We want a wheelchair that drives itself, for airports and hospitals. Staff spend half their shift pushing people to gates and wards, then walking back with an empty chair. The rider gets in, picks a destination on a screen or steers by hand, and the chair finds its way and comes back alone. We'd build about 60 a year.

It has to take a 136 kg rider plus a 10 kg bag at walking pace, 4 km/h, on indoor floors, over 10 mm door sills and up and down 10 degree ramps. One charge should last 5 km. Keep it under 650 mm wide for doors. It must fit a lift car 1,100 wide and 1,400 deep, even with the bag on board, and back out safely. It also has to turn round in a 2 m corridor. Stay under 80 kg, because somebody will have to load it into a van.

People are rough on these. They push themselves up on one armrest with 400 N, and they step on the very front of the footrest, or just behind it, with 1,000 N. Many riders slide across from a bed, from either side, so nothing fixed may be in the way there. Staff should be able to raise the seat by at least 60 mm, and wipe it down between riders. The stop button has to work without any software. If the chair dies, staff must be able to push it by hand, and it must refuse to drive while it's in that state or on the charger.

## Design

## What 211 kg on a ramp asks for

I allow 65 kg for the chair: 65 + 136 + 10 = 211 kg, or 2,070 N. With 2 % rolling resistance, a 10° ramp takes 2,070 × 0.193 = 400 N.

I put the centre of mass about 260 mm ahead of the rear axle and 600 mm up. With a 620 mm wheelbase, the front wheels carry 42 % on the level and about 59 % downhill. The rear wheels carry about 75 % uphill.

## Turning without sweeping the rider's feet

Two driven rear wheels steer by their speed difference, so the chair turns about the middle of its rear axle. The front wheels must then move sideways.

| Choice | Taken | Rejected, and why |
|---|---|---|
| Front wheels | 249 mm omni wheels | 200 mm castors with 50 mm trail each sweep a 300 mm circle; with a 300 mm footrest between them that is 900 mm wide. 100 mm castors fit, but need 870 × 0.75 = 650 N at a 10 mm sill, and the drives peak at 629 N |
| Drive | Motor, 25:1 planetary reducer and wheel in line | A gearless motor 200 mm across, with the same proportions and torque per rotor volume, needs a stack of about 130 mm for 21 N m; the tyre is 54 mm wide |
| Front support | Sprung swing arms | With rigid axles, a ramp met 10° askew twists the floor by 472 × tan 10° × sin 10° = 14.5 mm and can lift a drive wheel |
| Forward view | A scanner ahead of each front wheel | One scanner above the footrest looks into the rider's shins |

The farthest point of a scanner pod is 884 mm from the turning centre, so a full turn needs 1,768 mm. The chair can't turn in a lift, so a third scanner looks backwards.

## Drives, brakes and pushing by hand

- **Torque:** the ramp needs 400 × 0.1335 / 2 = 27 N m per wheel. The motor gives 0.95 N m, or 21 N m at the wheel after losses, and 42 N m peak. The heaviest rider therefore overloads it for the length of a ramp; a thermistor guards the winding.
- **Speed:** 2,000 rpm / 25 = 80 rpm, which is 4.0 km/h. At 150 W per motor the loaded ramp is climbed at about 2.4 km/h.
- **Wheel bearings:** two 6004, centres 24 mm apart. Uphill, 776 N acts 30 mm outside the outer one: 776 × 54 / 24 = 1,750 N, against a static rating of about 5,000 N. The rotor has its own bearings.
- **Brake:** 3 N m on the rotor gives 75 N m at the wheel. The reducer takes 90 N m in an emergency.
- **Hand release:** lifting a red lever by 80° pulls the brake's rod 7.8 mm through a crank and link. The lever stops 8° past dead centre, so it stays up.

## Keeping the drive wheels on the floor

Each omni wheel sits on a steel swing arm with 17 mm of travel and a 35 N/mm spring, fitted with 140 N. On the level, with the heaviest rider and the wheel's own weight taken off, each spring carries 390 N and gives (390 − 140) / 35 = 7 mm.

Two aluminium rails, 25 × 40 × 3, join the front axle to the rear side plates. An upward load of 620 N on each rail, 395 mm ahead of the front coupling screw, gives 245 N m / 3,500 mm³ = 70 MPa. A sill may double that; 6061-T6 yields at about 240 MPa.

## Getting in from the side

The seat stands on one central 40 × 3 mm steel post, so no side frame rises from the wheels to the seat. Four pin holes give 75 mm of height. Each arm pivots below the seat pan and swings back 70°.

Pushing on an armrest's rear tip would lift the arm. The tip is farthest behind the pivot, 213 mm, at the lowest of the armrest's three heights. A spring bolt 30 mm from the pivot holds it: 400 × 213 / 30 = 2,840 N. In bending that is 76 MPa on a 12 mm bolt of 42CrMo4, which yields at over 600 MPa when quenched and tempered.

## Stepping on the footrest

The printed footplate rests on five pads. An aluminium U, 20 × 10 mm in section, carries its front edge between the rails: 1,000 × 165 / 4 = 41 N m, or 124 MPa. The deck's ribs stand directly on the rails.

## A stop that needs no program

A removable 25.2 V, 10 Ah pack feeds the motors through a fuse and a contactor. One contact of the stop button opens the contactor's coil circuit. The other lies in an enable line with both brake-release contacts and a contact in the charging socket. When any of them opens, the motors lose their torque and the brake coils their current.

Motor leads run between the side plates, pod leads under the deck, and arm leads through the hollow pivot pins. Seat leads hang in loops that follow the height setting. Keyed M23 plugs separate drives and seat from the electronics.

## Making 60 a year

| Pieces | Material | Process and what it asks |
|---|---|---|
| Side plates, axle plates | 6061-T6 | Laser cut; holes drilled and tapped in a jig |
| Rails, cross beams | 6061-T6 | Sawn tube, TIG welded; swing-rod seats reamed afterwards |
| Seat frame, scanner brackets | Mainly S355 | Sawn tube and flat laser parts, welded |
| Drive housings | 6061-T6 | Turned; both wheel-bearing seats in one chucking |
| Shafts, wheel hubs | 42CrMo4, C45 | Turned, with milled or broached keyways |
| Rims; armrests | A356 | Sand cast and turned; investment cast |
| Fenders, pods, deck, footplate, control heads | PA12 | Powder printed, as no tool pays for these shapes |
| Electronics chassis, back shell | 5052 | Laser cut and bent |
| Arm covers; battery bay | PC-ABS; PC-ABS V0 | Injection moulded, with draft |
| Cushions | Self-skinning foam | Poured in a mould; no sewn cover to soak |
| Tyres, roller treads | Natural rubber | Pressed |

Motors, reducers, brakes, bearings, battery, scanners, cameras, computer, display, joystick and switches are bought.

## Order of assembly and service

1. Build the drives on the bench; screw the resistor to the left side plate, join both plates and fit the drives.
2. Bolt on the welded front frame; add swing arms, deck, footplate, pods and omni wheels.
3. Fit the electronics, then the rear wheels.
4. Lower the complete seat into its socket, pin it and plug it in.
5. Fit the electronics cover and battery; test brakes and stop circuit.

The seat lifts off after one pin and two plugs. Separating the front and rear frames needs tools.

## Check against the brief

| Target | Verdict |
|---|---|
| 136 + 10 kg, 4 km/h | Speed met on the level, 4.0 km/h; seat post to be tested. A rider on the seat's side edge, at the top setting, puts about 137 MPa across bare pin holes, and more at their edges |
| 10° ramp up | Torque met: 27 N m against 42 peak. That is above the 21 rated, so heating over a full ramp is to be tested. 4 km/h is missed there: about 2.4. Will that do for the buyer? 4 km/h takes 400 × 1.11 / 0.88 / 2 = 252 W per motor, so bigger, heavier ones |
| 10° ramp down | To be tested. Only the rear tyres brake, and they need a grip of about 0.43. A twisted floor may take an estimated 170 N off one tyre's 420 N. The computer must therefore take ramps down backwards, even when the rider steers: there 0.176 / 0.75 = 0.23 is enough. That needs weaker brakes: they give 75 N m per wheel, 24 hold the full load, and the front lifts from 2,040 × 260 / 600 × 0.1335 / 2 = 59, or with a 50 kg rider from about 59 × 115 / 211 = 32. In between, 28 leave 420 − 320 = 100 N to stop 211 kg, which takes 1.3 m from 4 km/h. Friction brakes can stray by more than the 4 N m left on either side, so it is open whether one brake suits every rider |
| 10 mm sill | Met: 371 N at the front wheels against 629 N; 30 N m per rear wheel against 42. A 50 mm step would need over 1,100 N |
| 5 km | To be tested: 41 N × 5 km at 70 % efficiency is 82 Wh, and 58 W of electronics and brakes for 1.25 h is 73 Wh; about 155 of 252 Wh |
| 650 mm wide | Met: 590 mm over the pods, and 2 × (285 + 25) = 620 mm over the arms once they move out |
| Lift car 1,400 deep | Length met: 1,137 mm, or 1,272 mm with the shelf down. Backing out safely is still open: the rear scanner looks out less than 180 mm above the floor, so the shelf and bag need a sensor at their own height. The drawn brakes' 75 N m can also lift the front on the level, where 60 is enough |
| 2 m corridor | Met: 1,768 mm |
| Finds its way and comes back alone | Not shown: the model has the screen, joystick, sensors and computer, but no driving software; that has to be supplied and proved on site |
| 80 kg | To be weighed: 65 kg allowed, though a piece-by-piece sum points to about 73 kg. The driving loads above would then rise by 8 / 211 = 4 % |
| 400 N on an armrest | Latch met; the armrest's casting and its two screws to be tested |
| 1,000 N on footrest and deck | Metal frame met for a step between the rails; a step on a front corner, outside them, and the printed parts to be tested. The empty chair tips forward if its centre of mass lies more than 620 − 1,000 × 177 / 638 = 343 mm ahead of the rear axle; where it lies has to be worked out before release |
| Transfer from either side | Missed: a raised arm frees only the front 235 mm of the seat's side, which is 410 mm long. The arm pivots must move back until raised arms stand beside the backrest, and the arms about 25 mm out, or their heads strike its tubes; the loads on latch and stop and the belt mounts have to be worked out again |
| Seat height 60 mm | Range met: 75 mm. Staff lift the seat by hand, so its weight has to be worked out, and a lifting spring added if it is too much for one person |
| Wipe-down | Skinned foam chosen; resistance to disinfectant to be tested |
| Stop without software | Met by the circuit |
| Pushed by hand; no driving then or on charge | Met by the release levers and enable line; the effort of pushing against the reducers is to be tested |

Two further limits remain. The electronics cover braces its chassis, so the chair mustn't be driven with the cover's front screws out. With a full battery the motors can't brake into it, and shorting their windings would come as a jerk on a ramp down. There a 2.2 Ω resistor takes over, as 29.6² / 2.2 = 398 W covers the 320 N × 1.11 m/s = 355 W. It bears that for 15 s, or 17 m of ramp; on a longer one the chair must halt until it has cooled. The buyer has yet to say how long the ramps are; longer ones need a bigger resistor. It is screwed to the inside of the left side plate, below the battery, and warms that plate's 1.4 kg by only 355 × 15 / (1.4 × 900) = 4 K.

The model that follows doesn't have the weaker brakes, the redrawn arms or the sensor for shelf and bag yet. Next, with all five holding up its release:

1. Settle the ramps' speed and length with the buyer, as they decide the motors and the resistor.
2. Choose the brakes, and test them and the backward descent on a ramp, with the full load and a full battery, and with 50 kg on the seat.
3. Redraw the arms and try a transfer.
4. Add a rear sensor at the height of the shelf and bag, and try backing out of a lift.
5. Work out the empty chair's centre of mass and the seat's weight.

design.py (build123d, millimetres) builds the pieces and their assembly, and ends with product, the parts list, where each made piece names the folder of its shop programs. Its other words: bodies: what moves as one, the first standing still; joins: how the copies of a body hold; joints: a tree, each at 0 in the pose drawn; stops: copies that meet at the end of a range; loops: pins that close a linkage; couples: gears, screws, belts and cables; rolls: how it runs on the floor; springs: their two ends; cables: drawn only; order: each copy with the way it comes from, and how far; show: about six seconds of the product at work; along: threaded on before the wire is fixed; seat: steadied by a rider; carries: the load of its use; yearly: how many are made in a year; spec: the ratings, loads, sizes and flows of such a product; drives: what moves each axis; tools: tool points with their payload. Part 1 of 6:

FILE: design.py
"""Self-driving wheelchair: two geared rear drives, two sprung omni wheels, scanner pods, swing-back arms.

x runs to the rider's left, y to the rear, z up; the origin lies on the floor under the rear axle.
"""
from collections import namedtuple
from functools import cache
from math import cos, degrees, hypot, radians, sin, sqrt, tan

from build123d import *


LEFT, RIGHT = SIDES = (1, -1)
UP, DOWN, FRONT, REAR, TO_LEFT, TO_RIGHT = (0, 0, 1), (0, 0, -1), (0, -1, 0), (0, 1, 0), (1, 0, 0), (-1, 0, 0)
PITCH = {3: 0.5, 4: 0.7, 5: 0.8, 6: 1.0, 8: 1.25}  # ISO metric coarse
CLEAR = {3: 3.4, 4: 4.5, 5: 5.5, 6: 6.6, 8: 9.0}  # ISO 273 medium
PILOT = {2.9: 2.3, 3.5: 2.8, 4.2: 3.3, 4.8: 3.8}  # for tapping screws
DRILL_POINT = 0.3  # of the diameter, at 118 degrees
WALL, DRAFT = 3, 1  # plastic covers
TIGHT, GLUE_GAP, STRETCH = 0.02, 0.2, 0.975  # N7 bearing seats; bonded seats; the bore of rubber that grips

Turning = namedtuple("Turning", "outside inside grooves holes recesses", defaults=((), (), (), ()))  # contours, and grooves outside and inside, in (diameter, z)
Bore = namedtuple("Bore", "at along d depth tap tap_depth through ream", defaults=(None, None, False, False))


def polar(radius, angle):
    return radius * cos(radians(angle)), radius * sin(radians(angle))


def bolt_circle(count, diameter, z, start=0):
    return [(*polar(diameter / 2, start + 360 * k / count), z) for k in range(count)]


def stepped(*rows, edge=0.5, bore=False):
    """The contour of turned steps (diameter, from, to), with every free corner chamfered, and a ramp where only the fit changes."""
    way, points = -1 if bore else 1, []
    for k, (d, z0, z1) in enumerate(rows):
        drops = [way * (d - rows[i][0]) / 2 if 0 <= i < len(rows) else 4 * edge for i in (k - 1, k + 1)]
        for drop, z, inward in zip(drops, (z0, z1), (1, -1)):
            cut = min(edge, drop / 2)
            corner = [(d, z)] if drop <= 0 else [(d, z + inward * edge)] if drop < 0.1 else [(d - way * 2 * cut, z), (d, z + inward * cut)]
            points += corner[::inward]
    return points


def plain(d, length, places, along, ream=False):
    """Holes drilled right through."""
    return [Bore(at, along, d, length, through=True, ream=ream) for at in places]


def blind(d, depth, places, along, ream=False):
    return [Bore(at, along, d, depth, ream=ream) for at in places]


def tapped(size, depth, places, along, through=False):
    """Tapped holes; blind ones are drilled three pitches deeper than their thread."""
    return [Bore(at, along, round(size - PITCH[size] + 0.01, 1), depth if through else depth + 3 * PITCH[size], size, depth, through) for at in places]


# ---- Chassis
WHEELBASE = 620
REAR_R, REAR_X, TYRE_WIDTH = 133.5, 248, 54
OMNI_R, OMNI_X = 124.5, 236
FLOOR_GAP = 64
PLATE_IN, PLATE_T = 62, 8  # the two side plates of the rear frame
PLATE_OUT = PLATE_IN + PLATE_T

# ---- Rear drive: z is the distance from the chair's middle plane
DRIVE_D, DRIVE_SPIGOT, DRIVE_FLANGE, DRIVE_FLANGE_PCD, TIE_PCD = 110, 96, 140, 125, 99
FLANGE_FACE, MOTOR_WALL, MOTOR_END, SHIELD_END, REDUCER_END, OUTPUT_FACE, OUTPUT_END = 78, 73, 138, 144, 186, 196, 235
STATOR_D, STATOR_BORE, STACK_FROM, STACK_TO, ROTOR_BORE = 88, 50, 86, 116, 24
B6001, B6004, B6200, B6202, B6900 = (12, 28, 8), (20, 42, 12), (10, 30, 9), (15, 35, 11), (10, 22, 6)  # ISO 15 ball bearings: bore, outside, width
ROTOR_BEARINGS, WHEEL_BEARINGS = (65, 128), (188, 212)
ROTOR_FROM, ROTOR_TO, ROTOR_END_D, ROTOR_FLAT = 36, 162, 10, 4
ROTOR_FLATS = ((ROTOR_FROM, 60), (146, ROTOR_TO))
PRELOAD_GAP = 1.5  # for the wave spring behind the floating rotor bearing
SUN_FROM, CARRIER_FROM, CARRIER_TO, CARRIER_BORE, REDUCER_PILOTS = 148, 164, 185, 28, (80, 60)
RATIO = 25
BRAKE_D, BRAKE_FROM, BRAKE_PCD = 60, 36, 51
RELEASE_Z, RELEASE_ROD, RELEASE_GUIDE, RELEASE_PLAY, RELEASE_END = 52, 5, (22, 39), 1.5, 47.5  # the rod of the brake's hand release, which stands its play off home
COVER_D, COVER_FROM, COVER_PCD = 94, 16, 78
LEAD_HOLES = [(-28, 22), (-28, -22)]  # motor phases; Hall, brake and encoder leads
ENCODER_D, ENCODER_Z, ENCODER_HOLES, BOARD_T = 42, 24, [(0, 16), (0, -16)], 1.6
SEAL = (25, 35, 7)  # DIN 3760 lip seal
CIRCLIP_D, CIRCLIP_T, CIRCLIP_GROOVE = 44.5, 1.75, 1.85  # DIN 472 for a 42 bore: with the shoulder it locates the outer wheel bearing both ways
Key = namedtuple("Key", "shaft middle width height length sunk proud")  # DIN 6885 A, two opposite each other
CARRIER_KEY, WHEEL_KEY = KEYS = Key(CARRIER_BORE, 175, 8, 7, 18, 4, 3.3), Key(B6004[0], 247, 6, 6, 22, 3.5, 2.8)
HUB_FROM, HUB_TO, HUB_D, HUB_FLANGE, HUB_FLANGE_D, HUB_PCD, HUB_BOLTS = 236, 260, 36, (238, 246), 68, 54, 5
O_RING_Z, O_RING_GROOVE = 132.5, 2.65  # for an O-ring 84 x 2

MOTOR_HOUSING = Turning(
    stepped((DRIVE_SPIGOT, PLATE_IN, PLATE_OUT), (DRIVE_FLANGE, PLATE_OUT, FLANGE_FACE), (DRIVE_D, FLANGE_FACE, MOTOR_END), edge=0.8),
    stepped((22, PLATE_IN, ROTOR_BEARINGS[0]), (B6001[1] - TIGHT, ROTOR_BEARINGS[0], MOTOR_WALL), (84, MOTOR_WALL, STACK_FROM), (STATOR_D + 0.05, STACK_FROM, MOTOR_END), bore=True))
MOTOR_HOUSING_HOLES = (plain(CLEAR[5], FLANGE_FACE - PLATE_OUT, bolt_circle(6, DRIVE_FLANGE_PCD, PLATE_OUT), UP)
                       + plain(9, MOTOR_WALL - PLATE_IN, [(*at, PLATE_IN) for at in LEAD_HOLES], UP)
                       + tapped(4, MOTOR_WALL - PLATE_IN, bolt_circle(3, BRAKE_PCD, PLATE_IN), UP, through=True)
                       + tapped(3, MOTOR_WALL - PLATE_IN, bolt_circle(3, COVER_PCD, PLATE_IN), UP, through=True)
                       + tapped(5, 15, bolt_circle(6, TIE_PCD, MOTOR_END), DOWN))
SHIELD_SHOULDER = ROTOR_BEARINGS[1] + B6001[2] + PRELOAD_GAP
END_SHIELD = Turning(
    stepped((STATOR_D - 0.02, ROTOR_BEARINGS[1], MOTOR_END), (DRIVE_D, MOTOR_END, SHIELD_END), (REDUCER_PILOTS[0] - 0.05, SHIELD_END, SHIELD_END + 2.5)),
    stepped((B6001[1] + 0.02, ROTOR_BEARINGS[1], SHIELD_SHOULDER), (22, SHIELD_SHOULDER, SHIELD_END + 2.5), bore=True),
    [(84.8, O_RING_Z - O_RING_GROOVE / 2, O_RING_Z + O_RING_GROOVE / 2)])
END_SHIELD_HOLES = plain(CLEAR[5], SHIELD_END - MOTOR_END, bolt_circle(6, TIE_PCD, SHIELD_END), DOWN)
OUTPUT_HOUSING = Turning(
    stepped((DRIVE_D, REDUCER_END, OUTPUT_FACE), (58, OUTPUT_FACE, OUTPUT_END), edge=0.8),
    stepped((REDUCER_PILOTS[1] + 0.05, REDUCER_END, WHEEL_BEARINGS[0]), (B6004[1] - TIGHT, WHEEL_BEARINGS[0], WHEEL_BEARINGS[1] + B6004[2]), (SEAL[1], WHEEL_BEARINGS[1] + B6004[2], OUTPUT_END), bore=True),
    recesses=[(CIRCLIP_D, WHEEL_BEARINGS[1] - CIRCLIP_GROOVE, WHEEL_BEARINGS[1])])
FENDER_SCREWS = bolt_circle(6, TIE_PCD, REDUCER_END, 30)  # three are used on either side
OUTPUT_HOUSING_HOLES = (plain(CLEAR[5], OUTPUT_FACE - REDUCER_END, bolt_circle(6, TIE_PCD, REDUCER_END), UP)
                        + tapped(4, OUTPUT_FACE - REDUCER_END, FENDER_SCREWS, UP, through=True))
MAGNET, MAGNET_Z, HOLDER_STEM = (6, 3), 28, (5, 5)  # magnetised across; its holder keeps it 5 clear of the steel shaft
MAGNET_HOLDER = Turning(stepped((ROTOR_END_D, MAGNET_Z, ROTOR_FROM), (HOLDER_STEM[0], ROTOR_FROM, ROTOR_FROM + HOLDER_STEM[1]), edge=0.3))
HOLDER_SEAT = (HOLDER_STEM[0] + 0.1, HOLDER_STEM[1] + 1)
ROTOR_SHAFT = Turning(stepped(
    (ROTOR_END_D - 0.02, ROTOR_FROM, PLATE_IN), (B6001[0], PLATE_IN, MOTOR_WALL), (16, MOTOR_WALL, STACK_FROM), (ROTOR_BORE - 0.04, STACK_FROM, STACK_TO),
    (28, STACK_TO, STACK_TO + 3), (16, STACK_TO + 3, ROTOR_BEARINGS[1]), (B6001[0], ROTOR_BEARINGS[1], 139), (ROTOR_END_D - 0.02, 139, ROTOR_TO)))
OUTPUT_SHAFT = Turning(stepped((CARRIER_BORE - 0.02, CARRIER_FROM, CARRIER_TO), (32, CARRIER_TO, CARRIER_TO + 2), (25, CARRIER_TO + 2, WHEEL_BEARINGS[0]),
                               (B6004[0], WHEEL_BEARINGS[0], 226), (B6004[0] - 0.02, 226, HUB_TO - 1)),
                       holes=tapped(8, 19, [(0, 0, HUB_TO - 1)], DOWN))
SLEEVE = Turning(stepped((SEAL[0], 0, 12)), stepped((B6004[0] + 0.05, 0, 12), bore=True))
WHEEL_HUB = Turning(stepped((HUB_D - 0.05, HUB_FROM, HUB_FLANGE[0]), (HUB_FLANGE_D, *HUB_FLANGE), (HUB_D - 0.05, HUB_FLANGE[1], HUB_TO)), stepped((B6004[0], HUB_FROM, HUB_TO), bore=True))
WHEEL_HUB_HOLES = tapped(6, HUB_FLANGE[1] - HUB_FLANGE[0], bolt_circle(HUB_BOLTS, HUB_PCD, HUB_FLANGE[1]), DOWN, through=True)

# ---- Rear wheel and fender
RIM_D, RIM_FROM, RIM_TO, RIM_BAND, WEB_FROM, WEB_TO = 218, 223, 272, 6, 250, 257
RIM_BOSS, RIM_BOSS_D = (HUB_FLANGE[1], 258), 72
TYRE_RIB, TYRE_RIB_W, TYRE_STRETCH = 2.5, 12, 0.965  # the tyre's rib lies in a groove of the rim
CAP_D, CAP_PEG_PCD, CAP_PEG_HOLE = 204, 140, 12
RIM_HOLES = (plain(CAP_PEG_HOLE, WEB_TO - WEB_FROM, bolt_circle(3, CAP_PEG_PCD, WEB_TO), DOWN)
             + plain(CLEAR[6], RIM_BOSS[1] - RIM_BOSS[0], bolt_circle(HUB_BOLTS, HUB_PCD, RIM_BOSS[1]), DOWN))
TREAD_NOTCHES, TYRE_SHOULDER, SIDEWALL_RINGS = 60, 15, (111, 116)
FENDER_R, FENDER_EDGE, FENDER_FRONT, FENDER_REAR = 147, 277, 25, 100  # the last two: heights of its ends above the axle
LEVER_AT, LEVER_IN, LEVER_OUT, LEVER_LENGTH, LEVER_SWING = (-110, 15), OUTPUT_FACE - 14, OUTPUT_FACE, 80, 80
LEVER_PLATE_T, LEVER_LUG, LEVER_LUG_R, LEVER_SLOT = 4, 9, 21, 9.5  # the plate that carries and stops the lever
FENDER_IN = OUTPUT_FACE + LEVER_PLATE_T

# ---- Brake release: (y, z) from the rear axle. The lifted lever's crank pulls the brake's rod out 7.8, and stops 8 degrees past dead centre
CRANK_R, CRANK_ANGLE, CRANK_T, LINK_LENGTH, LINK_W, LINK_T = 14, 232, 5, 58, 14, 4
CRANK_PIN = tuple(a + b for a, b in zip(LEVER_AT, polar(CRANK_R, CRANK_ANGLE)))
CLEVIS_Y = CRANK_PIN[0] + sqrt(LINK_LENGTH ** 2 - CRANK_PIN[1] ** 2)
CLEVIS_W, CLEVIS_REACH, CLEVIS_PIN, E_CLIP = 10, 20, 5, (4, 9, 0.7)  # DIN 71752 G 5 x 10; DIN 6799: groove, outside, thickness
CRANK_SCREW = (5.5, LINK_T + 0.2, 4, 6)  # DIN 923: shoulder, its length, thread, its length
CRANK_IN = RELEASE_Z + CRANK_SCREW[1] / 2
SHAFT_D, SHAFT_THREAD, LEVER_PIN, LEVER_PIN_ANGLE = 8, (6, PITCH[6], FENDER_IN + 11, FENDER_IN + 1.5), (3, 30), 135  # the thread: size, pitch, from, to
LEVER_X = (LEVER_IN + LEVER_OUT) / 2
RELEASE_SHAFT = Turning(stepped((SHAFT_D, CRANK_IN, SHAFT_THREAD[3] - 2), (SHAFT_THREAD[0], SHAFT_THREAD[3] - 2, SHAFT_THREAD[2])), grooves=[(4.5, SHAFT_THREAD[3] - 2, SHAFT_THREAD[3])])
RELEASE_SHAFT_HOLES = plain(LEVER_PIN[0], SHAFT_D, [(SHAFT_D / 2, 0, LEVER_X)], TO_RIGHT)
CRANK_HOLES = tapped(CRANK_SCREW[2], CRANK_T, [(CRANK_R, 0, CRANK_T)], DOWN, through=True)
SHAFT_BRACKET_T, SHAFT_BRACKET_SCREWS = 8, [(-81, 158), (-90, 130)]

# ---- Rear frame: (y, z)
ROD_D = 20
COUPLING_RODS, TAIL_ROD = [(-105, 84), (-225, 84)], (84, 84)
CROSS_ROD = Turning(stepped((ROD_D, -PLATE_IN, PLATE_IN), edge=1), holes=tapped(8, 18, [(0, 0, PLATE_IN)], DOWN) + tapped(8, 18, [(0, 0, -PLATE_IN)], UP))
POST_Y, POST_D, SOCKET_FROM, SOCKET_TO, SOCKET_DEPTH = -210, 40, 335, 405, 70
SOCKET_SCREWS = [(POST_Y + y, z) for y in (-23, 23) for z in (SOCKET_FROM + 13, SOCKET_TO - 13)]
PIN_Z, PIN_D, PIN_LENGTH, HEIGHT_STEP = 370, 10, 100, 25
SOCKET_HOLES = [hole for side in SIDES for hole in tapped(8, 16, [(side * PLATE_IN, *at) for at in SOCKET_SCREWS], (-side, 0, 0))
                + plain(PIN_D + 0.2, PLATE_IN - POST_D / 2 + 1, [(side * PLATE_IN, POST_Y, PIN_Z)], (-side, 0, 0))]
SOCKET_HOLES += blind(13, 38, [(-PLATE_IN, POST_Y, PIN_Z)], TO_LEFT)  # where the pin's ball springs out
SHELF_Y, SHELF_Z, SHELF_W, SHELF_T = 138, 108, 80, 12  # the rear scanner's shelf
SHELF_SCREWS = [(107, SHELF_Z), (127, SHELF_Z)]
SCANNER_W, SCANNER_BASE, SCANNER_H, SCANNER_HEAD, SCANNER_SCREWS = 50, 38, 66, 44, [(20, 20), (-20, -20)]
REAR_SCANNER_Y = 150
SHELF_HOLES = [hole for side in SIDES for hole in tapped(6, 14, [(side * PLATE_IN, *at) for at in SHELF_SCREWS], (-side, 0, 0))] + plain(
    CLEAR[3], SHELF_T, [(x, REAR_SCANNER_Y + y, SHELF_Z + SHELF_T / 2) for x, y in SCANNER_SCREWS], DOWN)
COLUMN_SLOPE, COLUMN_EDGE = 45, 100  # the column's upper edge, from the axle
BATTERY_W, BATTERY_FROM, BATTERY_TO, BATTERY_BED, BATTERY_TOP, PLUG_AT = 112, -28, 217, 52, 108, 130  # along and across the column
CHARGE_AT, CHARGE_D = 10, 20  # the pack's charging socket
BAY_FROM, BAY_TO, BAY_SCREWS = -48, 250, [(-39, 84), (238, 84)]
PLUG_SCREWS, PLUG_BOSS, PLUG_FLANGE = [(22, -PLUG_AT), (-22, -PLUG_AT)], 8, 2.5
BAY_WALL, BAY_SKIRT, BAY_HEAD, LATCH_W = 2.5, 62, -BATTERY_TO - 0.5, 32
RESISTOR, RESISTOR_FLANGE, RESISTOR_AT = (98, 47, 24), 3.5, (190, -2)  # the dump resistor, inside the left side plate; its middle along and across the column
RESISTOR_HOLES = [(x, y) for x in (-29, 29) for y in (-18.5, 18.5)]
LATCH = [(-4.2, BATTERY_BED), (-1.2, BATTERY_BED), (-0.1, BATTERY_TOP + 0.1), (2.5, BATTERY_TOP + 0.1), (2.5, BATTERY_TOP + 1), (-1, BATTERY_TOP + 7), (-2.4, BATTERY_TOP + 7)]


def on_column(along, across):
    """(y, z) of a place given along the column from the rear axle, and across it."""
    c, s = cos(radians(COLUMN_SLOPE)), sin(radians(COLUMN_SLOPE))
    return across * s - along * c, REAR_R + along * s + across * c


SIDE_PLATE = [(POST_Y - SOCKET_DEPTH / 2, FLOOR_GAP), (138, FLOOR_GAP), (138, 122), on_column(-50, COLUMN_EDGE), on_column(284, COLUMN_EDGE),
              (POST_Y - SOCKET_DEPTH / 2, SOCKET_TO), (POST_Y - SOCKET_DEPTH / 2, 325), (-85, 175), (-115, 110), (POST_Y - SOCKET_DEPTH / 2, 106)]
SIDE_PLATE_TAPS = [(y, REAR_R + z) for y, z, _ in bolt_circle(6, DRIVE_FLANGE_PCD, 0)]
TIP_AT, TIP_ARM_T, TIP_WHEEL_D, TIP_WHEEL_W, TIP_AXLE_D = (205, 75), 6, 50, 16, 10
TIP_END = PLATE_OUT + TIP_ARM_T + TIP_WHEEL_W + 0.6
TIP_AXLE = Turning(stepped((TIP_AXLE_D - 0.1, -TIP_END, -PLATE_OUT), (14, -PLATE_OUT, PLATE_OUT), (TIP_AXLE_D - 0.1, PLATE_OUT, TIP_END)),
                   holes=tapped(6, 12, [(0, 0, TIP_END)], DOWN) + tapped(6, 12, [(0, 0, -TIP_END)], UP))
TIP_WHEEL = Turning(stepped((TIP_WHEEL_D, 0, TIP_WHEEL_W), edge=3), stepped((TIP_AXLE_D + 0.2, 0, TIP_WHEEL_W), bore=True))

# ---- Front frame, deck and footplate
# The front frame is bolted to the rear one, as the housing spans both
RAIL_W, RAIL_H, RAIL_WALL, RAIL_FROM, RAIL_TO = 25, 40, 3, -712, -80
RAIL_X, RAIL_Z, RAIL_TOP = PLATE_OUT + RAIL_W / 2, FLOOR_GAP + RAIL_H / 2, FLOOR_GAP + RAIL_H
AXLE_PLATE_IN, AXLE_PLATE_T = 183, 10
AXLE_PLATE_OUT = AXLE_PLATE_IN + AXLE_PLATE_T
OUTRIGGER_LENGTH = AXLE_PLATE_IN - PLATE_OUT - RAIL_W
SWING_Y, SWING_ROD_D = 100 - WHEELBASE, 20  # the rod that both swing arms turn on, bonded through the rails
RAIL_SEAT = plain(SWING_ROD_D + 0.03, RAIL_W, [(RAIL_W / 2, SWING_Y, 0)], TO_RIGHT, ream=True)
DECK_TOP, DECK_REAR, DECK_SCREWS = 122, -250, (-315, -385)
DECK_PLAN = [(100, DECK_REAR), (100, -385), (164, -455), (164, -530)]  # its left edge
DECK_LEADS, DECK_LEAD_D = [(45, -275), (-45, -275)], 20
HEEL_SKIN, DECK_RIB, DECK_RIBS, HEEL_RIBS, HEEL_RIB_FOOT = 5, 5, (-305, -360, -424), (-454, -475), 90  # the ribs stand on the rails
RAIL_HOLES = (plain(CLEAR[8], RAIL_WALL, [(-RAIL_W / 2, y, 0) for y, _ in COUPLING_RODS], TO_LEFT) + plain(15, RAIL_WALL, [(RAIL_W / 2, y, 0) for y, _ in COUPLING_RODS], TO_RIGHT)
              + [hole for way in (1, -1) for hole in plain(PILOT[4.8], RAIL_WALL, [(0, y, way * RAIL_H / 2) for y in DECK_SCREWS], (0, 0, -way))])  # the lower ones vent the welds
FOOT_T, FOOT_HINGE_Y, FOOT_FRONT, FOOT_HALF, FOOT_NECK, FOOT_SWING = 15, -505, -797, 154, 128, 96
FOOT_HINGE_Z = DECK_TOP - FOOT_T / 2
FOOT_CORNER, FOOT_GUARD, FOOT_GUARD_PROUD, FOOT_GUARD_DROP = 48, 56, 1.5, 9  # the raised guards round the front corners
FOOT_SLOT, FOOT_SLOT_Y, FOOT_STUDS, FOOT_STUD_PITCH = (116, 30), -752, (13, 9), 20
FOOT_PIN, FOOT_PIN_FROM = (6, 50), 112
FOOT_RIB, FOOT_RIBS = 4, (-575, -605, -635, -665, -695, -720)
FOOT_FRAME_W, FOOT_FRAME_T, FOOT_FRAME_REAR = 20, 10, -645  # a U of plate, let into the underside, carries the front edge back to the pads
FOOT_PADS = [(side * RAIL_X, y) for side in SIDES for y in (-560, -750)] + [(0, -WHEELBASE)]

# ---- Front suspension: (y, z) from the front axle. Each wheel leads on a swing arm, which lies in a window of the axle plate and rises 17
Bush = namedtuple("Bush", "bore outside length flange t")  # wrapped flanged bush to ISO 3547, for an H7 seat; its length is without the flange
SWING_AT, SWING, SWING_BUSH = (SWING_Y + WHEELBASE, RAIL_Z - OMNI_R), 10, Bush(SWING_ROD_D, 23, 15, 30, 1.5)
SWING_HUB_D, SWING_HUB_WALL, SWING_HUB_FROM, SWING_ROD_END = 30, 4, PLATE_OUT + RAIL_W + SWING_BUSH.t, AXLE_PLATE_OUT + SWING_BUSH.t + 0.3
SWING_HUB_HOLES = plain(SWING_BUSH.outside, AXLE_PLATE_OUT - SWING_HUB_FROM, [(0, 0, AXLE_PLATE_OUT)], DOWN, ream=True)
SWING_ROD_HOLES = [hole for side in SIDES for hole in tapped(8, 18, [(side * SWING_ROD_END, 0, 0)], (-side, 0, 0))]
ROAD_SPRING, ROAD_SPRING_LENGTH, SPRING_LEAN = (4, 25, 8, 70), 66, 45  # wire, outside, coils, free length: 35 N/mm, so that the heaviest rider takes up 7
SPRING_FOOT, SPRING_SEAT_D, SPRING_SEAT_T, SPRING_RIM = 26, 26, 3, 12  # along the spring, which aims at the axle
SPRING_HEAD = SPRING_FOOT + 2 * SPRING_SEAT_T + ROAD_SPRING_LENGTH
SPRING_SEAT = Turning(stepped((SPRING_SEAT_D, 0, SPRING_SEAT_T), (16, SPRING_SEAT_T, 11)), holes=tapped(5, 13, [(0, 0, 11)], DOWN))
BUFFER, REBOUND_AT, BUMP_AT = (20, 10, 3), (2, -14), (-4, 28)  # where the arm meets its two buffers
STUB_SPIGOT, STRUT_SCREWS, DOME_SCREW, DOME_BOSSES = 16, [(-46, 14), (-52, 64), (-13, 68)], (-35, 45), [(-50, -8), (85, 27)]
DOME_SCREW_SUNK = 6


def on_spring(along, across=0):
    (y, z), (dy, dz) = polar(along, SPRING_LEAN), polar(across, SPRING_LEAN + 90)
    return y + dy, z + dz


def bumped(y, z):
    """Where a point of the swing arm lies at the top of its travel."""
    (y0, z0), c, s = SWING_AT, cos(radians(SWING)), sin(radians(SWING))
    return y0 + (y - y0) * c + (z - z0) * s, z0 - (y - y0) * s + (z - z0) * c


DOWN_SPRING = (*on_spring(-1), 0)
SWING_ARM_HOLES = plain(STUB_SPIGOT, AXLE_PLATE_T, [(0, 0, AXLE_PLATE_T)], DOWN, ream=True) + tapped(5, 10, [(*on_spring(SPRING_FOOT), AXLE_PLATE_T / 2)], DOWN_SPRING)
AXLE_PLATE_HOLES = (tapped(6, AXLE_PLATE_T, [(*at, AXLE_PLATE_T) for at in STRUT_SCREWS], DOWN, through=True) + tapped(5, AXLE_PLATE_T, [(*DOME_SCREW, AXLE_PLATE_T)], DOWN, through=True)
                    + plain(CLEAR[4], AXLE_PLATE_T, [(*at, AXLE_PLATE_T) for at in DOME_BOSSES], DOWN)
                    + plain(CLEAR[5], SPRING_RIM, [(*on_spring(SPRING_HEAD + SPRING_RIM), AXLE_PLATE_T / 2)], DOWN_SPRING))

# ---- Omni wheel: z runs outward from its middle plane
OMNI_PHASE, ROLLER_GROUPS = 8, 6
Roller = namedtuple("Roller", "radius length grooves bearing")  # a 6900 lies next to the spoke, and this bearing under the overhanging end
LARGE, SMALL = Roller(31, 34.5, (9, 15.5, 22, 28.5), B6200), Roller(21, 22.5, (8, 13, 18), B6900)
RIB_GAP, RIB_DEPTH = 2, 2.2
SPOKE_T, SPOKE_FOOT, SPOKE_TAB, SPOKE_SCREW_R, SPOKE_EYE = 6, (34, 62), (52, 62), 42, 12
ROLLER_FROM, ROLLER_BEARINGS = SPOKE_T / 2 + 0.5, (4, 12.5)
ROLLER_SPACER = (B6900[0] + 0.2, 13, ROLLER_BEARINGS[0] + B6900[2], ROLLER_BEARINGS[1])  # bore, outside, from, to
CORE_GRIP = 0.08  # of a plastic core on its bearings


def hub_end(roller):
    """(diameter, z) of the seat at the outer bearing's outer face."""
    return roller.bearing[1] - CORE_GRIP, ROLLER_BEARINGS[1] + roller.bearing[2]


def roller_bore(roller):
    (seat, end), (near, far) = hub_end(roller), ROLLER_SPACER[2:]
    return stepped((B6900[1] - CORE_GRIP, ROLLER_FROM, near), (19, near, far), (seat, far, end + 1), edge=0.4, bore=True)[:-2]


def roller_pin(roller):
    """Pressed into its spoke up to the collar; the screws clamp the inner rings and the spacers."""
    end = hub_end(roller)[1] - 0.3
    return Turning(stepped((B6900[0] - 0.02, -end, -ROLLER_BEARINGS[0]), (SPOKE_EYE + 1.7, -ROLLER_BEARINGS[0], -SPOKE_T / 2), (SPOKE_EYE + 0.04, -SPOKE_T / 2, ROLLER_BEARINGS[0]),
                           (B6900[0] - 0.02, ROLLER_BEARINGS[0], end), edge=0.2),
                   holes=tapped(6, 9.5, [(0, 0, end)], DOWN) + tapped(6, 9.5, [(0, 0, -end)], UP))


LARGE_CUP = [hub_end(LARGE), (34, 24), (42, 29.5), (43, 33), (47, LARGE.length)]  # takes the end of the small roller
LARGE_CORE = Turning([(45, ROLLER_FROM), (46, ROLLER_FROM + 0.5), (46, LARGE_CUP[-2][1])], [*roller_bore(LARGE), *LARGE_CUP[:-1]])
SMALL_CORE = Turning([(29, ROLLER_FROM), (30, ROLLER_FROM + 0.5), (30, SMALL.length)], [*roller_bore(SMALL), hub_end(SMALL), (23, SMALL.length - 2), (23, SMALL.length)])
BARREL_D, BARREL_HALF, DISC_T, DISC_FLATS, DISC_PCD = 60, 20, 4, 132, 47
BARREL = Turning(stepped((BARREL_D, -BARREL_HALF, BARREL_HALF)), stepped((B6202[1] - TIGHT, -BARREL_HALF, BARREL_HALF), bore=True))
BARREL_HOLES = tapped(5, 12, bolt_circle(3, DISC_PCD, BARREL_HALF), DOWN) + tapped(5, 12, bolt_circle(3, DISC_PCD, -BARREL_HALF), UP)
OMNI_SPACER_HALF = BARREL_HALF - B6202[2]
OMNI_SPACER = Turning(stepped((20, -OMNI_SPACER_HALF, OMNI_SPACER_HALF)), stepped((B6202[0] + 0.2, -OMNI_SPACER_HALF, OMNI_SPACER_HALF), bore=True))
OMNI_CAP_D, OMNI_CAP_TOP, OMNI_PEG_PCD, OMNI_PEG_HOLE, OMNI_PEG_ANGLE = 140, 36, 104, 9, 15
STUB_FROM, STUB_TO = AXLE_PLATE_IN + 0.5, OMNI_X + BARREL_HALF - 0.5
STUB_AXLE = Turning(stepped((STUB_SPIGOT - 0.03, STUB_FROM, AXLE_PLATE_OUT), (28, AXLE_PLATE_OUT, AXLE_PLATE_OUT + 6), (20, AXLE_PLATE_OUT + 6, OMNI_X - BARREL_HALF), (B6202[0], OMNI_X - BARREL_HALF, STUB_TO)),
                    holes=tapped(8, 19, [(0, 0, STUB_FROM)], UP) + tapped(8, 19, [(0, 0, STUB_TO)], DOWN))

# ---- Pods: y and z from the front axle
POD_R, POD_WELL, POD_WALL, POD_HEM, POD_DOME, POD_EDGE, POD_TOP = 138, 134, 2, -18, 165, 266, 165
POD_LIP, HOOD_IN, HOOD_R = 218, 188, 134  # the hood is centred on the wheel at the top of its travel
POD_SCREW_ANGLE, POD_SCREW_X, POD_LEAD_Z, POD_LEAD_D = 150, 9, 148, 24  # the fender's apron is screwed to the scanner pod
NOSE_X, NOSE_Y, NOSE_D, NOSE_FROM, SCAN_FROM, SCAN_TO, BAND_FROM = 250, -181, 86, 59, 103, 129, 150
NOSE_LINK, NOSE_SCREW_PCD, LID_SCREWS, LID_T, BAND_ARC = (234, 266), 70, [(27, 0), (-27, 0)], 5, 290
NOSE_SCREWS = [(x, y) for x, y, _ in bolt_circle(2, NOSE_SCREW_PCD, 0)]
NOSE_PLATE_T, DRUM_D, CROWN_D, CUP_SEAM_D = 3, 64, 90, 68
CAMERA_AT, NACELLE_D, NACELLE_BLEND, CAMERA_D, CAMERA_DEPTH, CAMERA_VIEW = (191, -96, 110), 64, 10, 36, 24, 43
# A welded steel bracket carries each scanner from the axle plate: a strut, a tube over the wheel, and an arm with a foot for the scanner's plate and a finger in the pod's crown
STRUT_T, BRIDGE_AT, BRIDGE_D, BRIDGE_WALL, BRIDGE_EYE, ARM_SLOT = 6, (-62, 141), 22, 2, 14.5, 6.5
SCANNER_ARM_IN, SCANNER_FOOT, FOOT_SCREWS, TAIL_W = NOSE_X - STRUT_T / 2, (-155, -127), (-148, -136), 14
FINGER_END, FINGER_FROM, FINGER_TO = -205, SCAN_TO + WALL + 0.2, BAND_FROM - WALL - 0.2
SCANNER_ARM_HOLES = tapped(4, 10, [(y, NOSE_FROM + NOSE_PLATE_T, STRUT_T / 2) for y in FOOT_SCREWS], REAR)

# ---- Electronics housing
BOX_HALF, BOX_FRONT, BOX_REAR, BOX_TOP, BOX_CORNER, SHEET_T = 125, -418, -254, 388, 18, 2
SIDE_VENT_Y = -378
LID_FROM, LID_LIP, WINDOW, WINDOW_Z, WINDOW_SUNK, WINDOW_LAP = BOX_TOP - 6, 4.5, (200, 42), 352, 0.7, 4
CHASSIS_HALF, CHASSIS_FLOOR, CHASSIS_FRONT, CHASSIS_TOP, CHASSIS_FLANGE, FLANGE_FROM = 121.6, 112, -402, 382, 18, 195
BOX_SCREWS = [(BOX_REAR - 11, z) for z in (215, 365)]
TOE_HALF, TOE_FRONT, TOE_TOP = 100, BOX_FRONT + WALL, DECK_TOP + 30  # the floor's upturned front edge
TOE_SCREWS = [(side * RAIL_X, TOE_TOP - 8) for side in SIDES]  # they tie the cover's foot down, so that it braces the wall
VENT_Z, VENT_PITCH, VENT_D = 292, 11, 6
FAN_AT, FAN_SIZE, FAN_T, FAN_HOLES = (1.5 * VENT_PITCH, VENT_Z), 60, 15, [(25, 25), (-25, -25)]
DUCT, DUCT_WALL = (12 * VENT_PITCH + 2, 66, 10), 2  # from the vents to the fan
STANDOFF = 8  # boards and what else the housing hides
DRIVER_BOARD, DRIVER_HOLES, DRIVERS_AT = (94, 90), [(x, y) for x in (-42, 42) for y in (-40, 40)], [(53, 240), (-53, 240)]
SAFETY_BOARD, SAFETY_HOLES, SAFETY_AT = (150, 76), [(x, y) for x in (-70, 70) for y in (-33, 33)], (25, 336)
DRIVER_PLUGS = {"supply": (-27, -36), "motor": (4, -36), "brake": (29, 39), "hall": (12, 39), "encoder": (-7, 39), "bus": (-24, 39), "resistor": (-38, -10)}
SAFETY_PLUGS = {**{name: (-37 + 13.5 * k, -32) for k, name in enumerate(("right tail", "right arm", "right lamp", "seat", "stop", "left lamp", "left arm", "left tail"))},
                **{name: (-54 + 22 * k, 31) for k, name in enumerate(("computer", "supply", "coil", "right bus", "left bus", "fan"))},
                "charge": (-60, -32), "horn": (-49, -32), "keys": (65.5, -9)}
ENCODER_PLUG = (17, 218)  # radius, angle
CONTACTOR, FUSE = (42, 42, 48), (42, 42, 38)
CONTACTOR_AT, FUSE_AT, UNIT_HOLES = (-82, 336), (-90, 162), [(14, 14), (-14, -14)]
COMPUTER, COMPUTER_Y, COMPUTER_HOLES = (130, 74, 52), -363, [(x, y) for x in (-50, 50) for y in (-28, 28)]
HORN_AT, HORN_DEPTH, GUARD_T = (-89, 298), 24, 1.6
WALL_LEAD, WALL_LEAD_D = (0, 144), 28
DRIVE_SOCKET, HARNESS_SOCKET, SOCKET_D, SOCKET_INSIDE, SOCKET_OUTSIDE, PLUG_END = (19, 176), (50, 152), 23, 16, 18, 50  # M23 connectors, each keyed its own way; (x, z) of the left ones

# ---- Seat frame
TUBE, TUBE_WALL, SEAT_X, FRAME_TOP = 25, 1.5, 196, 445
FRAME_Z, FRAME_IN, FRAME_OUT = FRAME_TOP - TUBE / 2, SEAT_X - TUBE / 2, SEAT_X + TUBE / 2
SEAT_RAIL_FROM, SEAT_RAIL_TO, BEAM_W, BEAM_WALL, POST_FROM, POST_WALL = -458, -45, 60, 3, 215, 3
POST_TO = FRAME_TOP - BEAM_WALL / 2  # the post passes through both walls of the beam, and is welded to each
CROSS_TUBE_D, CROSS_TUBES = 22, (-444, -75)
PEG_D, PEG_Y, PEG_FROM = 22, -428, 358
PAN_HALF, PAN_FRONT, PAN_REAR, PAN_T, PAN_SCREWS = 205, -462, -62, 3, (-400, -120)
PAN_TOP, PAN_LEAD_Y = FRAME_TOP + PAN_T, -170
POST_HOLES = [hole for side in SIDES for hole in plain(PIN_D + 0.2, 4, [(side * POST_D / 2, 0, PIN_Z - k * HEIGHT_STEP) for k in range(4)], (-side, 0, 0))]
SEAT_RAIL_HOLES = plain(PILOT[4.2], TUBE_WALL, [(0, y, TUBE / 2) for y in PAN_SCREWS], DOWN)
CUSHION, CUSHION_Y, CUSHION_DISH, WELT = (410, 410, 96), -268, 13, 2

# ---- Arms: x runs along the arm from its pivot, y across it, z is the distance from the chair's middle plane
PIVOT_AT, ARM_SLOPE, ARM_LENGTH, ARM_W, ARM_SWING = (-252, 374), 45, 330, 116, 70
ARM_IN, ARM_T, ARM_FLOOR, ARM_WALL, ARM_BOSS, ARM_BOSS_R = 250, 25, 6, 7, 21, 42
ARM_POCKET_R = 6
ARM_COVER_W, ARM_COVER_T, ARM_COVER_WALL, ARM_COVER_SCREWS = 107, 10, 2.5, (95, 175, 255)
ARM_PLATE_T = 5
BLOCK_IN, BLOCK_D, BLOCK_PCD = FRAME_OUT + ARM_PLATE_T, 80, 58
BUSH = Bush(25, 28, 10, 35, 1.5)
BLOCK_OUT = ARM_IN - BUSH.t
STOP_R, STOP_PIN, STOP_SLOT = 30, (10, 30), 10.5  # the pivot and its stop
STOP_ANGLE = 180 - ARM_SWING / 2
STOP_ARC = ARM_SWING / 2 - degrees((STOP_SLOT - STOP_PIN[0]) / 2 / STOP_R)
SWITCH_D, SWITCH_AT, SWITCH_FACE = 8, (STOP_R, 0), ARM_IN - 0.8
BOLT_D, BOLT_ANGLE, BOLT_FROM, BOLT_TO, BOLT_TRAVEL = 12, 95, 196, ARM_IN + 7, 8  # the latch: a spring bolt in the block shoots into the lowered arm
BOLT_POCKET, BOLT_SPRING, BOLT_HANDLE_Z, HANDLE_STUD, HANDLE_KNOB = (9, 9), (0.7, 8.5, 7, 26), BLOCK_IN + 23, (5, 30), 18  # the spring: wire, outside, coils, free length
GUIDE_D, GUIDE_SEAT, GUIDE_SLOT_PLAY, GUIDE_FLOOR = 16, 15, 1, BOLT_FROM - BOLT_TRAVEL - 1  # a greased bronze guide holds the bolt over 51, against a knob 36 off its axis
HANDLE_THREAD, BOLT_SPRING_LENGTH, BOLT_PLACES = 10, BOLT_FROM + BOLT_POCKET[1] - GUIDE_FLOOR, [polar(STOP_R, -side * BOLT_ANGLE) for side in SIDES]
LATCH_GUIDE = Turning(stepped((GUIDE_D, GUIDE_FLOOR - 2, BLOCK_IN), (GUIDE_SEAT - 0.05, BLOCK_IN, BLOCK_OUT), edge=0.3))
LATCH_GUIDE_HOLES = plain(3, 2, [(0, 0, GUIDE_FLOOR - 2)], UP)  # vents the bolt
LATCH_BOLT = Turning(stepped((BOLT_D - 0.05, BOLT_FROM, BOLT_TO), edge=1))
LATCH_BOLT_HOLES = tapped(HANDLE_STUD[0], BOLT_D, [(BOLT_D / 2, 0, BOLT_HANDLE_Z)], TO_RIGHT, through=True)
PIVOT_THREAD, PIVOT_FLATS, PIVOT_GAP = (20, 1.5, FRAME_OUT - 27, FRAME_OUT + 2), 18, 1.5  # M20 x 1.5, from, to; the flats key the pin in the arm plate
PIVOT_BLOCK = Turning(stepped((BLOCK_D, BLOCK_IN, BLOCK_OUT), edge=1.5), stepped((PIVOT_THREAD[0] + 0.05, BLOCK_IN, BLOCK_OUT), bore=True, edge=0.3))
BLOCK_SCREWS = [(*polar(BLOCK_PCD / 2, angle), BLOCK_IN) for angle in (50, 180, -50)]
PIN_HEAD = ARM_IN + ARM_BOSS + BUSH.t + PIVOT_GAP
PIN_BORE, PIN_MOUTH = 11.5, 19  # for the leads
PIVOT_PIN = Turning([(PIVOT_THREAD[0] - 2, PIVOT_THREAD[2]), (PIVOT_THREAD[0], PIVOT_THREAD[2] + 1),
                     *stepped((PIVOT_THREAD[0], PIVOT_THREAD[2], BLOCK_OUT), (BUSH.bore - 0.02, BLOCK_OUT, PIN_HEAD), (42, PIN_HEAD, PIN_HEAD + 3), edge=0.3)[2:]],
                    [*stepped((PIN_BORE, PIVOT_THREAD[2], PIN_HEAD), bore=True)[:2], (PIN_BORE, PIN_HEAD + 3 - (PIN_MOUTH - PIN_BORE) / 2), (PIN_MOUTH, PIN_HEAD + 3)],
                    [(17.6, PIVOT_THREAD[3], PIVOT_THREAD[3] + 3)])
HEAD_LEAD, HEAD_SEAM = ARM_LENGTH - 8, 214
HEAD_D, HEAD_IN, HEAD_DISC, HEAD_SCREWS = 110, 195, 86, [(ARM_LENGTH + x, y) for x, y, _ in bolt_circle(3, 84, 0, 0)]
REST_X, REST_W, REST_T, REST_LUG = 245, 38, 9, 10
REST_TIP, REST_KNEE, REST_NOSE, REST_HEEL, REST_FORK = (-78, 686), (-328, 686), (-378, 630), (-305, 557), (-160, 686)  # (y, z) of the bar's middle
REST_SETTINGS = (105, 160, 215, 270)  # any two neighbours: three heights over 78, of which this is the middle one
REST_SCREWS = REST_SETTINGS[1:3]
REST_SCREW_Y = 38
STICK_X, STICK_PAD, STICK_BODY, STICK_SCREWS, STICK_TILT = 224, 54, 30, [(17, 17), (-17, -17)], 12
KNOB_D, KNOB_FROM, KNOB_T = 56, 20, 15
TRAY_X, TRAY_AT, TRAY_SLOPE, TRAY, DISPLAY = 240, (-162, 22), 9, (88, 166, 13), (72, 150, 8)  # (y, z) from the head's middle
GUSSET_W, GUSSET_EYE, GUSSET_EYE_D = 28, (-120, -16), 16
BUTTON_D, BUTTON_PAD, KEY_DEPTH = 16, 5.5, 20
BUTTONS = {"Stop button": (224, 70), "Horn button": (213.5, 108), "Main switch": (237, 108)}  # x, and the angle round the left head

# ---- Backrest, push frame and luggage shelf
UPRIGHT_AT, UPRIGHT_LEAN, UPRIGHT_FROM, UPRIGHT_TO, UPRIGHT_WALL = (-25, 440), 10, -25, 352, 1.2
BACK_BOLTS, BACK_LEAN, BACK_SETTINGS = (65, 300), 5, (-5, 0, 5)  # along the upright
BACK_AT, BACK_HEIGHT, BACK_CUSHION, BACK_CUSHION_FROM = (-57, 456), 318, (372, 282, 68), 102
HANDLE_D, HANDLE_FROM, HANDLE_TO, HANDLE_BEND, HANDLE_R, HANDLE_END = 22, -8, 498, 70, 50, 112
CROSSBAR_AT, CROSSBAR_D, CROSSBAR_HALF, SADDLE_LENGTH = 464, 20, SEAT_X - HANDLE_D / 2 - 3, 70
UPRIGHT_HOLES = [hole for side in SIDES for hole in plain(CLEAR[6], 2, [(side * TUBE / 2, 0, s) for s in BACK_BOLTS], (-side, 0, 0))]
CROSSBAR_HOLES = [hole for side in SIDES for hole in tapped(6, 18, [(side * CROSSBAR_HALF, 0, 0)], (-side, 0, 0))]
HANDLE_INSERT = Turning(stepped((HANDLE_D - 2 * TUBE_WALL - 0.3, -15, 15), edge=0.8))  # keeps the crossbar's screw from crushing the tube
HANDLE_INSERT_HOLES = plain(CLEAR[6], HANDLE_D - 2, [(1 - HANDLE_D / 2, 0, 0)], TO_LEFT)
GRIP_D, GRIP_LENGTH = 44, 100
BACK_T, BACK_BEND_R, UPRIGHT_SLIT = 3, 4, (3, 30)
BACK_VENT_D, BACK_VENTS = 10, [(16 * (k - 10), 26 + 16 * row) for k in range(21) for row in range(6)]
BRACKET_T = 3
BRACKET_OUT = FRAME_OUT + BRACKET_T
HOOP_D, HOOP_HEIGHT, HOOP_R, HOOP_LEAN, HOOP_BOLTS, HOOP_SWING = 22, 262, 60, 20, (15, 50), 70
WASHER_T, DISC_SPRING_GAP = 1.6, 0.92
HOOP_INSERT = Turning(stepped((HOOP_D, -2, 0), (HOOP_D - 2 * TUBE_WALL - 0.3, 0, 62), edge=0.8))  # keeps the bolts from crushing the tube
HOOP_INSERT_HOLES = plain(CLEAR[6], HOOP_D - 2, [(1 - HOOP_D / 2, 0, s) for s in HOOP_BOLTS], TO_LEFT)
HOOP_X = FRAME_OUT - WASHER_T - HOOP_D / 2
HOOP_FEET = ((100, 486), (186, 526))  # the fixed hoop, and the shelf's
PANEL_FROM, PANEL_BOLTS = 72, (100, 170)
CORNER_BOX, CORNER_BOX_AT, CORNER_BOX_SCREWS = (170, 84, 70), (92, 370), [(-55, 22), (-55, -22)]
CORNER_WALL, CORNER_LEAD, CORNER_LEAD_D = 2, (-20, 0), 16

CORNER_LID_SCREWS, SONAR_AT, SONAR_D, LAMP_D = [(71, 28), (-71, -28), (71, -28), (-71, 28)], (30, 0), 40, 24
BELT_AT, BELT_LEAN = (-135, 390), 25  # outside the frame, at the rider's hips, within the circle that the lowest armrest swings round


# ---------------------------------------------------------------- Features that many pieces share
def half_section(points):
    """A closed outline of (radius, z) points, to be revolved about z."""
    with BuildSketch(Plane.XZ) as section:
        with BuildLine():
            Polyline(*points, close=True)
        make_face()
    return section.sketch


def turn(turning):
    """Revolves a turning, and cuts its grooves and the holes on its axis."""
    inside = turning.inside or [(0, turning.outside[0][1]), (0, turning.outside[-1][1])]
    revolve(half_section([(d / 2, z) for d, z in (*turning.outside, *reversed(inside))]), Axis.Z)
    for d, z0, z1 in turning.grooves:
        revolve(half_section([(d / 2, z0), (d / 2 + 10, z0), (d / 2 + 10, z1), (d / 2, z1)]), Axis.Z, mode=Mode.SUBTRACT)
    for d, z0, z1 in turning.recesses:
        hole(d, z0, z1)
    drill(turning.holes)


def drill(holes):
    """Cuts drilled holes, blind ones with their point; a thread is plain, at its major diameter."""
    for hole in holes:
        r, top = hole.d / 2, (hole.tap or hole.d) / 2
        if hole.through:
            outline = [(0, -0.5), (top, -0.5), (top, hole.depth + 0.5), (0, hole.depth + 0.5)]
        else:
            thread = [(top, hole.tap_depth), (r, hole.tap_depth)] if hole.tap else []
            outline = [(0, -0.5), (top, -0.5), *thread, (r, hole.depth), (0, hole.depth + DRILL_POINT * hole.d)]
        place = Plane(hole.at, z_dir=hole.along).location
        revolve(place * half_section(outline), Axis(hole.at, hole.along), mode=Mode.SUBTRACT)


def rod(d, z0, z1, at=((0, 0),), mode=Mode.ADD):
    """Cylinders along z."""
    with Locations(*[(x, y, (z0 + z1) / 2) for x, y, *_ in at]):
        Cylinder(d / 2, abs(z1 - z0), mode=mode)


def hole(d, z0, z1, at=((0, 0),)):
    rod(d, z0, z1, at, Mode.SUBTRACT)


def tapered(d, z0, z1, at, mode=Mode.ADD):
    """Moulded bosses or holes along z, of a diameter at z0, with half the usual draft toward z1."""
    with Locations(*[Plane((x, y, z0), z_dir=(0, 0, z1 - z0)) for x, y in at]):
        Cone(d / 2, d / 2 - abs(z1 - z0) * tan(radians(0.55 * DRAFT)), abs(z1 - z0), align=(Align.CENTER, Align.CENTER, Align.MIN), mode=mode)


def pin(d, length, at, along, mode=Mode.ADD):
    """Cylinders that start at each place and run along a direction."""
    with Locations(*[Plane(place, z_dir=along) for place in at]):
        Cylinder(d / 2, length, align=(Align.CENTER, Align.CENTER, Align.MIN), mode=mode)


def block(x, y, z, mode=Mode.ADD):
    """A box between (from, to) in x, y and z."""
    with Locations((sum(x) / 2, sum(y) / 2, sum(z) / 2)):
        Box(abs(x[1] - x[0]), abs(y[1] - y[0]), abs(z[1] - z[0]), mode=mode)


def drafted(x, y, z0, z1, draft, mode=Mode.ADD):
    """A box between (from, to) in x and y at z0, whose sides lean in by the draft toward z1."""
    with BuildSketch(Plane.XY.offset(z0)) as base:
        with Locations((sum(x) / 2, sum(y) / 2)):
            Rectangle(x[1] - x[0], y[1] - y[0])
    with BuildSketch(Plane.XY.offset(z1)) as end:
        with Locations((sum(x) / 2, sum(y) / 2)):
            Rectangle(*[b - a - 2 * abs(z1 - z0) * tan(radians(draft)) for a, b in (x, y)])
    loft([base.sketch, end.sketch], ruled=True, mode=mode)


def ring(bore, outside, z0, z1, edge=0.25):
    turn(Turning(stepped((outside, z0, z1), edge=edge), stepped((bore, z0, z1), edge=edge, bore=True)))


def snap_peg(hole_d, root, seat, grip, barb, shoulder=True):
    """A split peg from z = root down through a plate whose faces lie at seat and seat - grip."""
    r, catch = hole_d / 2, seat - grip - 0.1
    foot = [(r + 2, root), (r + 2, seat)] if shoulder else [(r + 0.5, root)]
    with BuildPart() as peg:
        revolve(half_section([(r - 1.5, root), *foot, (r - 0.2, seat), (r - 0.2, catch), (r + barb, catch),
                              (r + barb, catch - 0.8), (r - 0.7, catch - 3.5), (r - 1.5, catch - 3.5)]), Axis.Z)
        block((-1.2, 1.2), (-hole_d, hole_d), (catch - 4, root - 1), Mode.SUBTRACT)
        block((-hole_d, hole_d), (-1.2, 1.2), (catch - 4, root - 1), Mode.SUBTRACT)
    return peg.part


def box_tube(w, h, wall, plane, length):
    with BuildSketch(plane) as section:
        Rectangle(w, h)
        Rectangle(w - 2 * wall, h - 2 * wall, mode=Mode.SUBTRACT)
    extrude(section.sketch, amount=length)


def d_bore(z0, z1):
    """The bore with a flat that takes an end of the rotor shaft."""
    with BuildSketch(Plane.XY.offset(z0)) as outline:
        Circle(ROTOR_END_D / 2)
        with Locations((ROTOR_FLAT + 0.02 + 5, 0)):
            Rectangle(10, 20, mode=Mode.SUBTRACT)
    extrude(outline.sketch, amount=z1 - z0, mode=Mode.SUBTRACT)


def keyways(key, z0, z1):
    """Both keyways of a hub."""
    reach = key.shaft / 2 + key.proud
    block((-reach, reach), (-key.width / 2, key.width / 2), (z0, z1), Mode.SUBTRACT)


def turned(turning, holes=()):
    with BuildPart() as piece:
        turn(turning)
        drill(holes)
    return piece.part


def mirrored(part):
    with BuildPart() as other:
        add(mirror(part, Plane.YZ, mode=Mode.PRIVATE))
    return other.part


# ---------------------------------------------------------------- Rear drive
@cache
def make_motor_housing():
    return turned(MOTOR_HOUSING, MOTOR_HOUSING_HOLES)


@cache
def make_end_shield():
    return turned(END_SHIELD, END_SHIELD_HOLES)


@cache
def make_output_housing():
    return turned(OUTPUT_HOUSING, OUTPUT_HOUSING_HOLES)


@cache
def make_rotor_shaft():
    with BuildPart() as shaft:
        turn(ROTOR_SHAFT)
        for span in ROTOR_FLATS:
            block((ROTOR_FLAT, ROTOR_END_D), (-ROTOR_END_D, ROTOR_END_D), span, Mode.SUBTRACT)
        hole(HOLDER_SEAT[0], ROTOR_FROM, ROTOR_FROM + HOLDER_SEAT[1])
    return shaft.part


@cache
def make_magnet_holder():
    with BuildPart() as holder:
        turn(MAGNET_HOLDER)
        hole(MAGNET[0] + 0.1, MAGNET_Z, MAGNET_Z + MAGNET[1])
    return holder.part


@cache
def make_output_shaft():
    with BuildPart() as shaft:
        turn(OUTPUT_SHAFT)
        for key in KEYS:
            for way in (1, -1):
                with BuildSketch(Plane.YZ.offset(way * (key.shaft / 2 - key.sunk))):
                    with Locations((0, key.middle)):
                        SlotOverall(key.length, key.width, rotation=90)
                extrude(amount=way * key.height, mode=Mode.SUBTRACT)
    return shaft.part


@cache
def make_sleeve():
    return turned(SLEEVE)


@cache
def make_drive_cover():
    floor, bosses = COVER_FROM + WALL, bolt_circle(3, COVER_PCD, 0)
    with BuildPart() as cover:
        rod(COVER_D, COVER_FROM, PLATE_IN)
        fillet(cover.edges().sort_by(Axis.Z)[0], 2)
        hole(COVER_D - 2 * WALL, floor, PLATE_IN)
        rod(12, floor, PLATE_IN, bosses)
        rod(8, floor, ENCODER_Z, ENCODER_HOLES)
        hole(CLEAR[3], COVER_FROM, PLATE_IN, bosses)
        hole(6.5, COVER_FROM, floor, bosses)
        hole(PILOT[2.9], COVER_FROM + 1.5, ENCODER_Z, ENCODER_HOLES)
        hole(12, COVER_FROM, floor, LEAD_HOLES)
        with BuildSketch(Plane.YZ.offset(-COVER_D / 2)):  # for the clevis on the brake's release rod
            with Locations((0, PLATE_IN)):
                SlotCenterToCenter(2 * (PLATE_IN - RELEASE_Z), CLEVIS_W + 1, rotation=90)
        extrude(amount=2 * WALL, mode=Mode.SUBTRACT)
    return cover.part


def bare_board(outline, holes):
    with BuildPart() as board:
        with BuildSketch():
            RectangleRounded(*outline, 3)
            with Locations(*holes):
                Circle(1.6, mode=Mode.SUBTRACT)
        extrude(amount=BOARD_T)
    return board.part
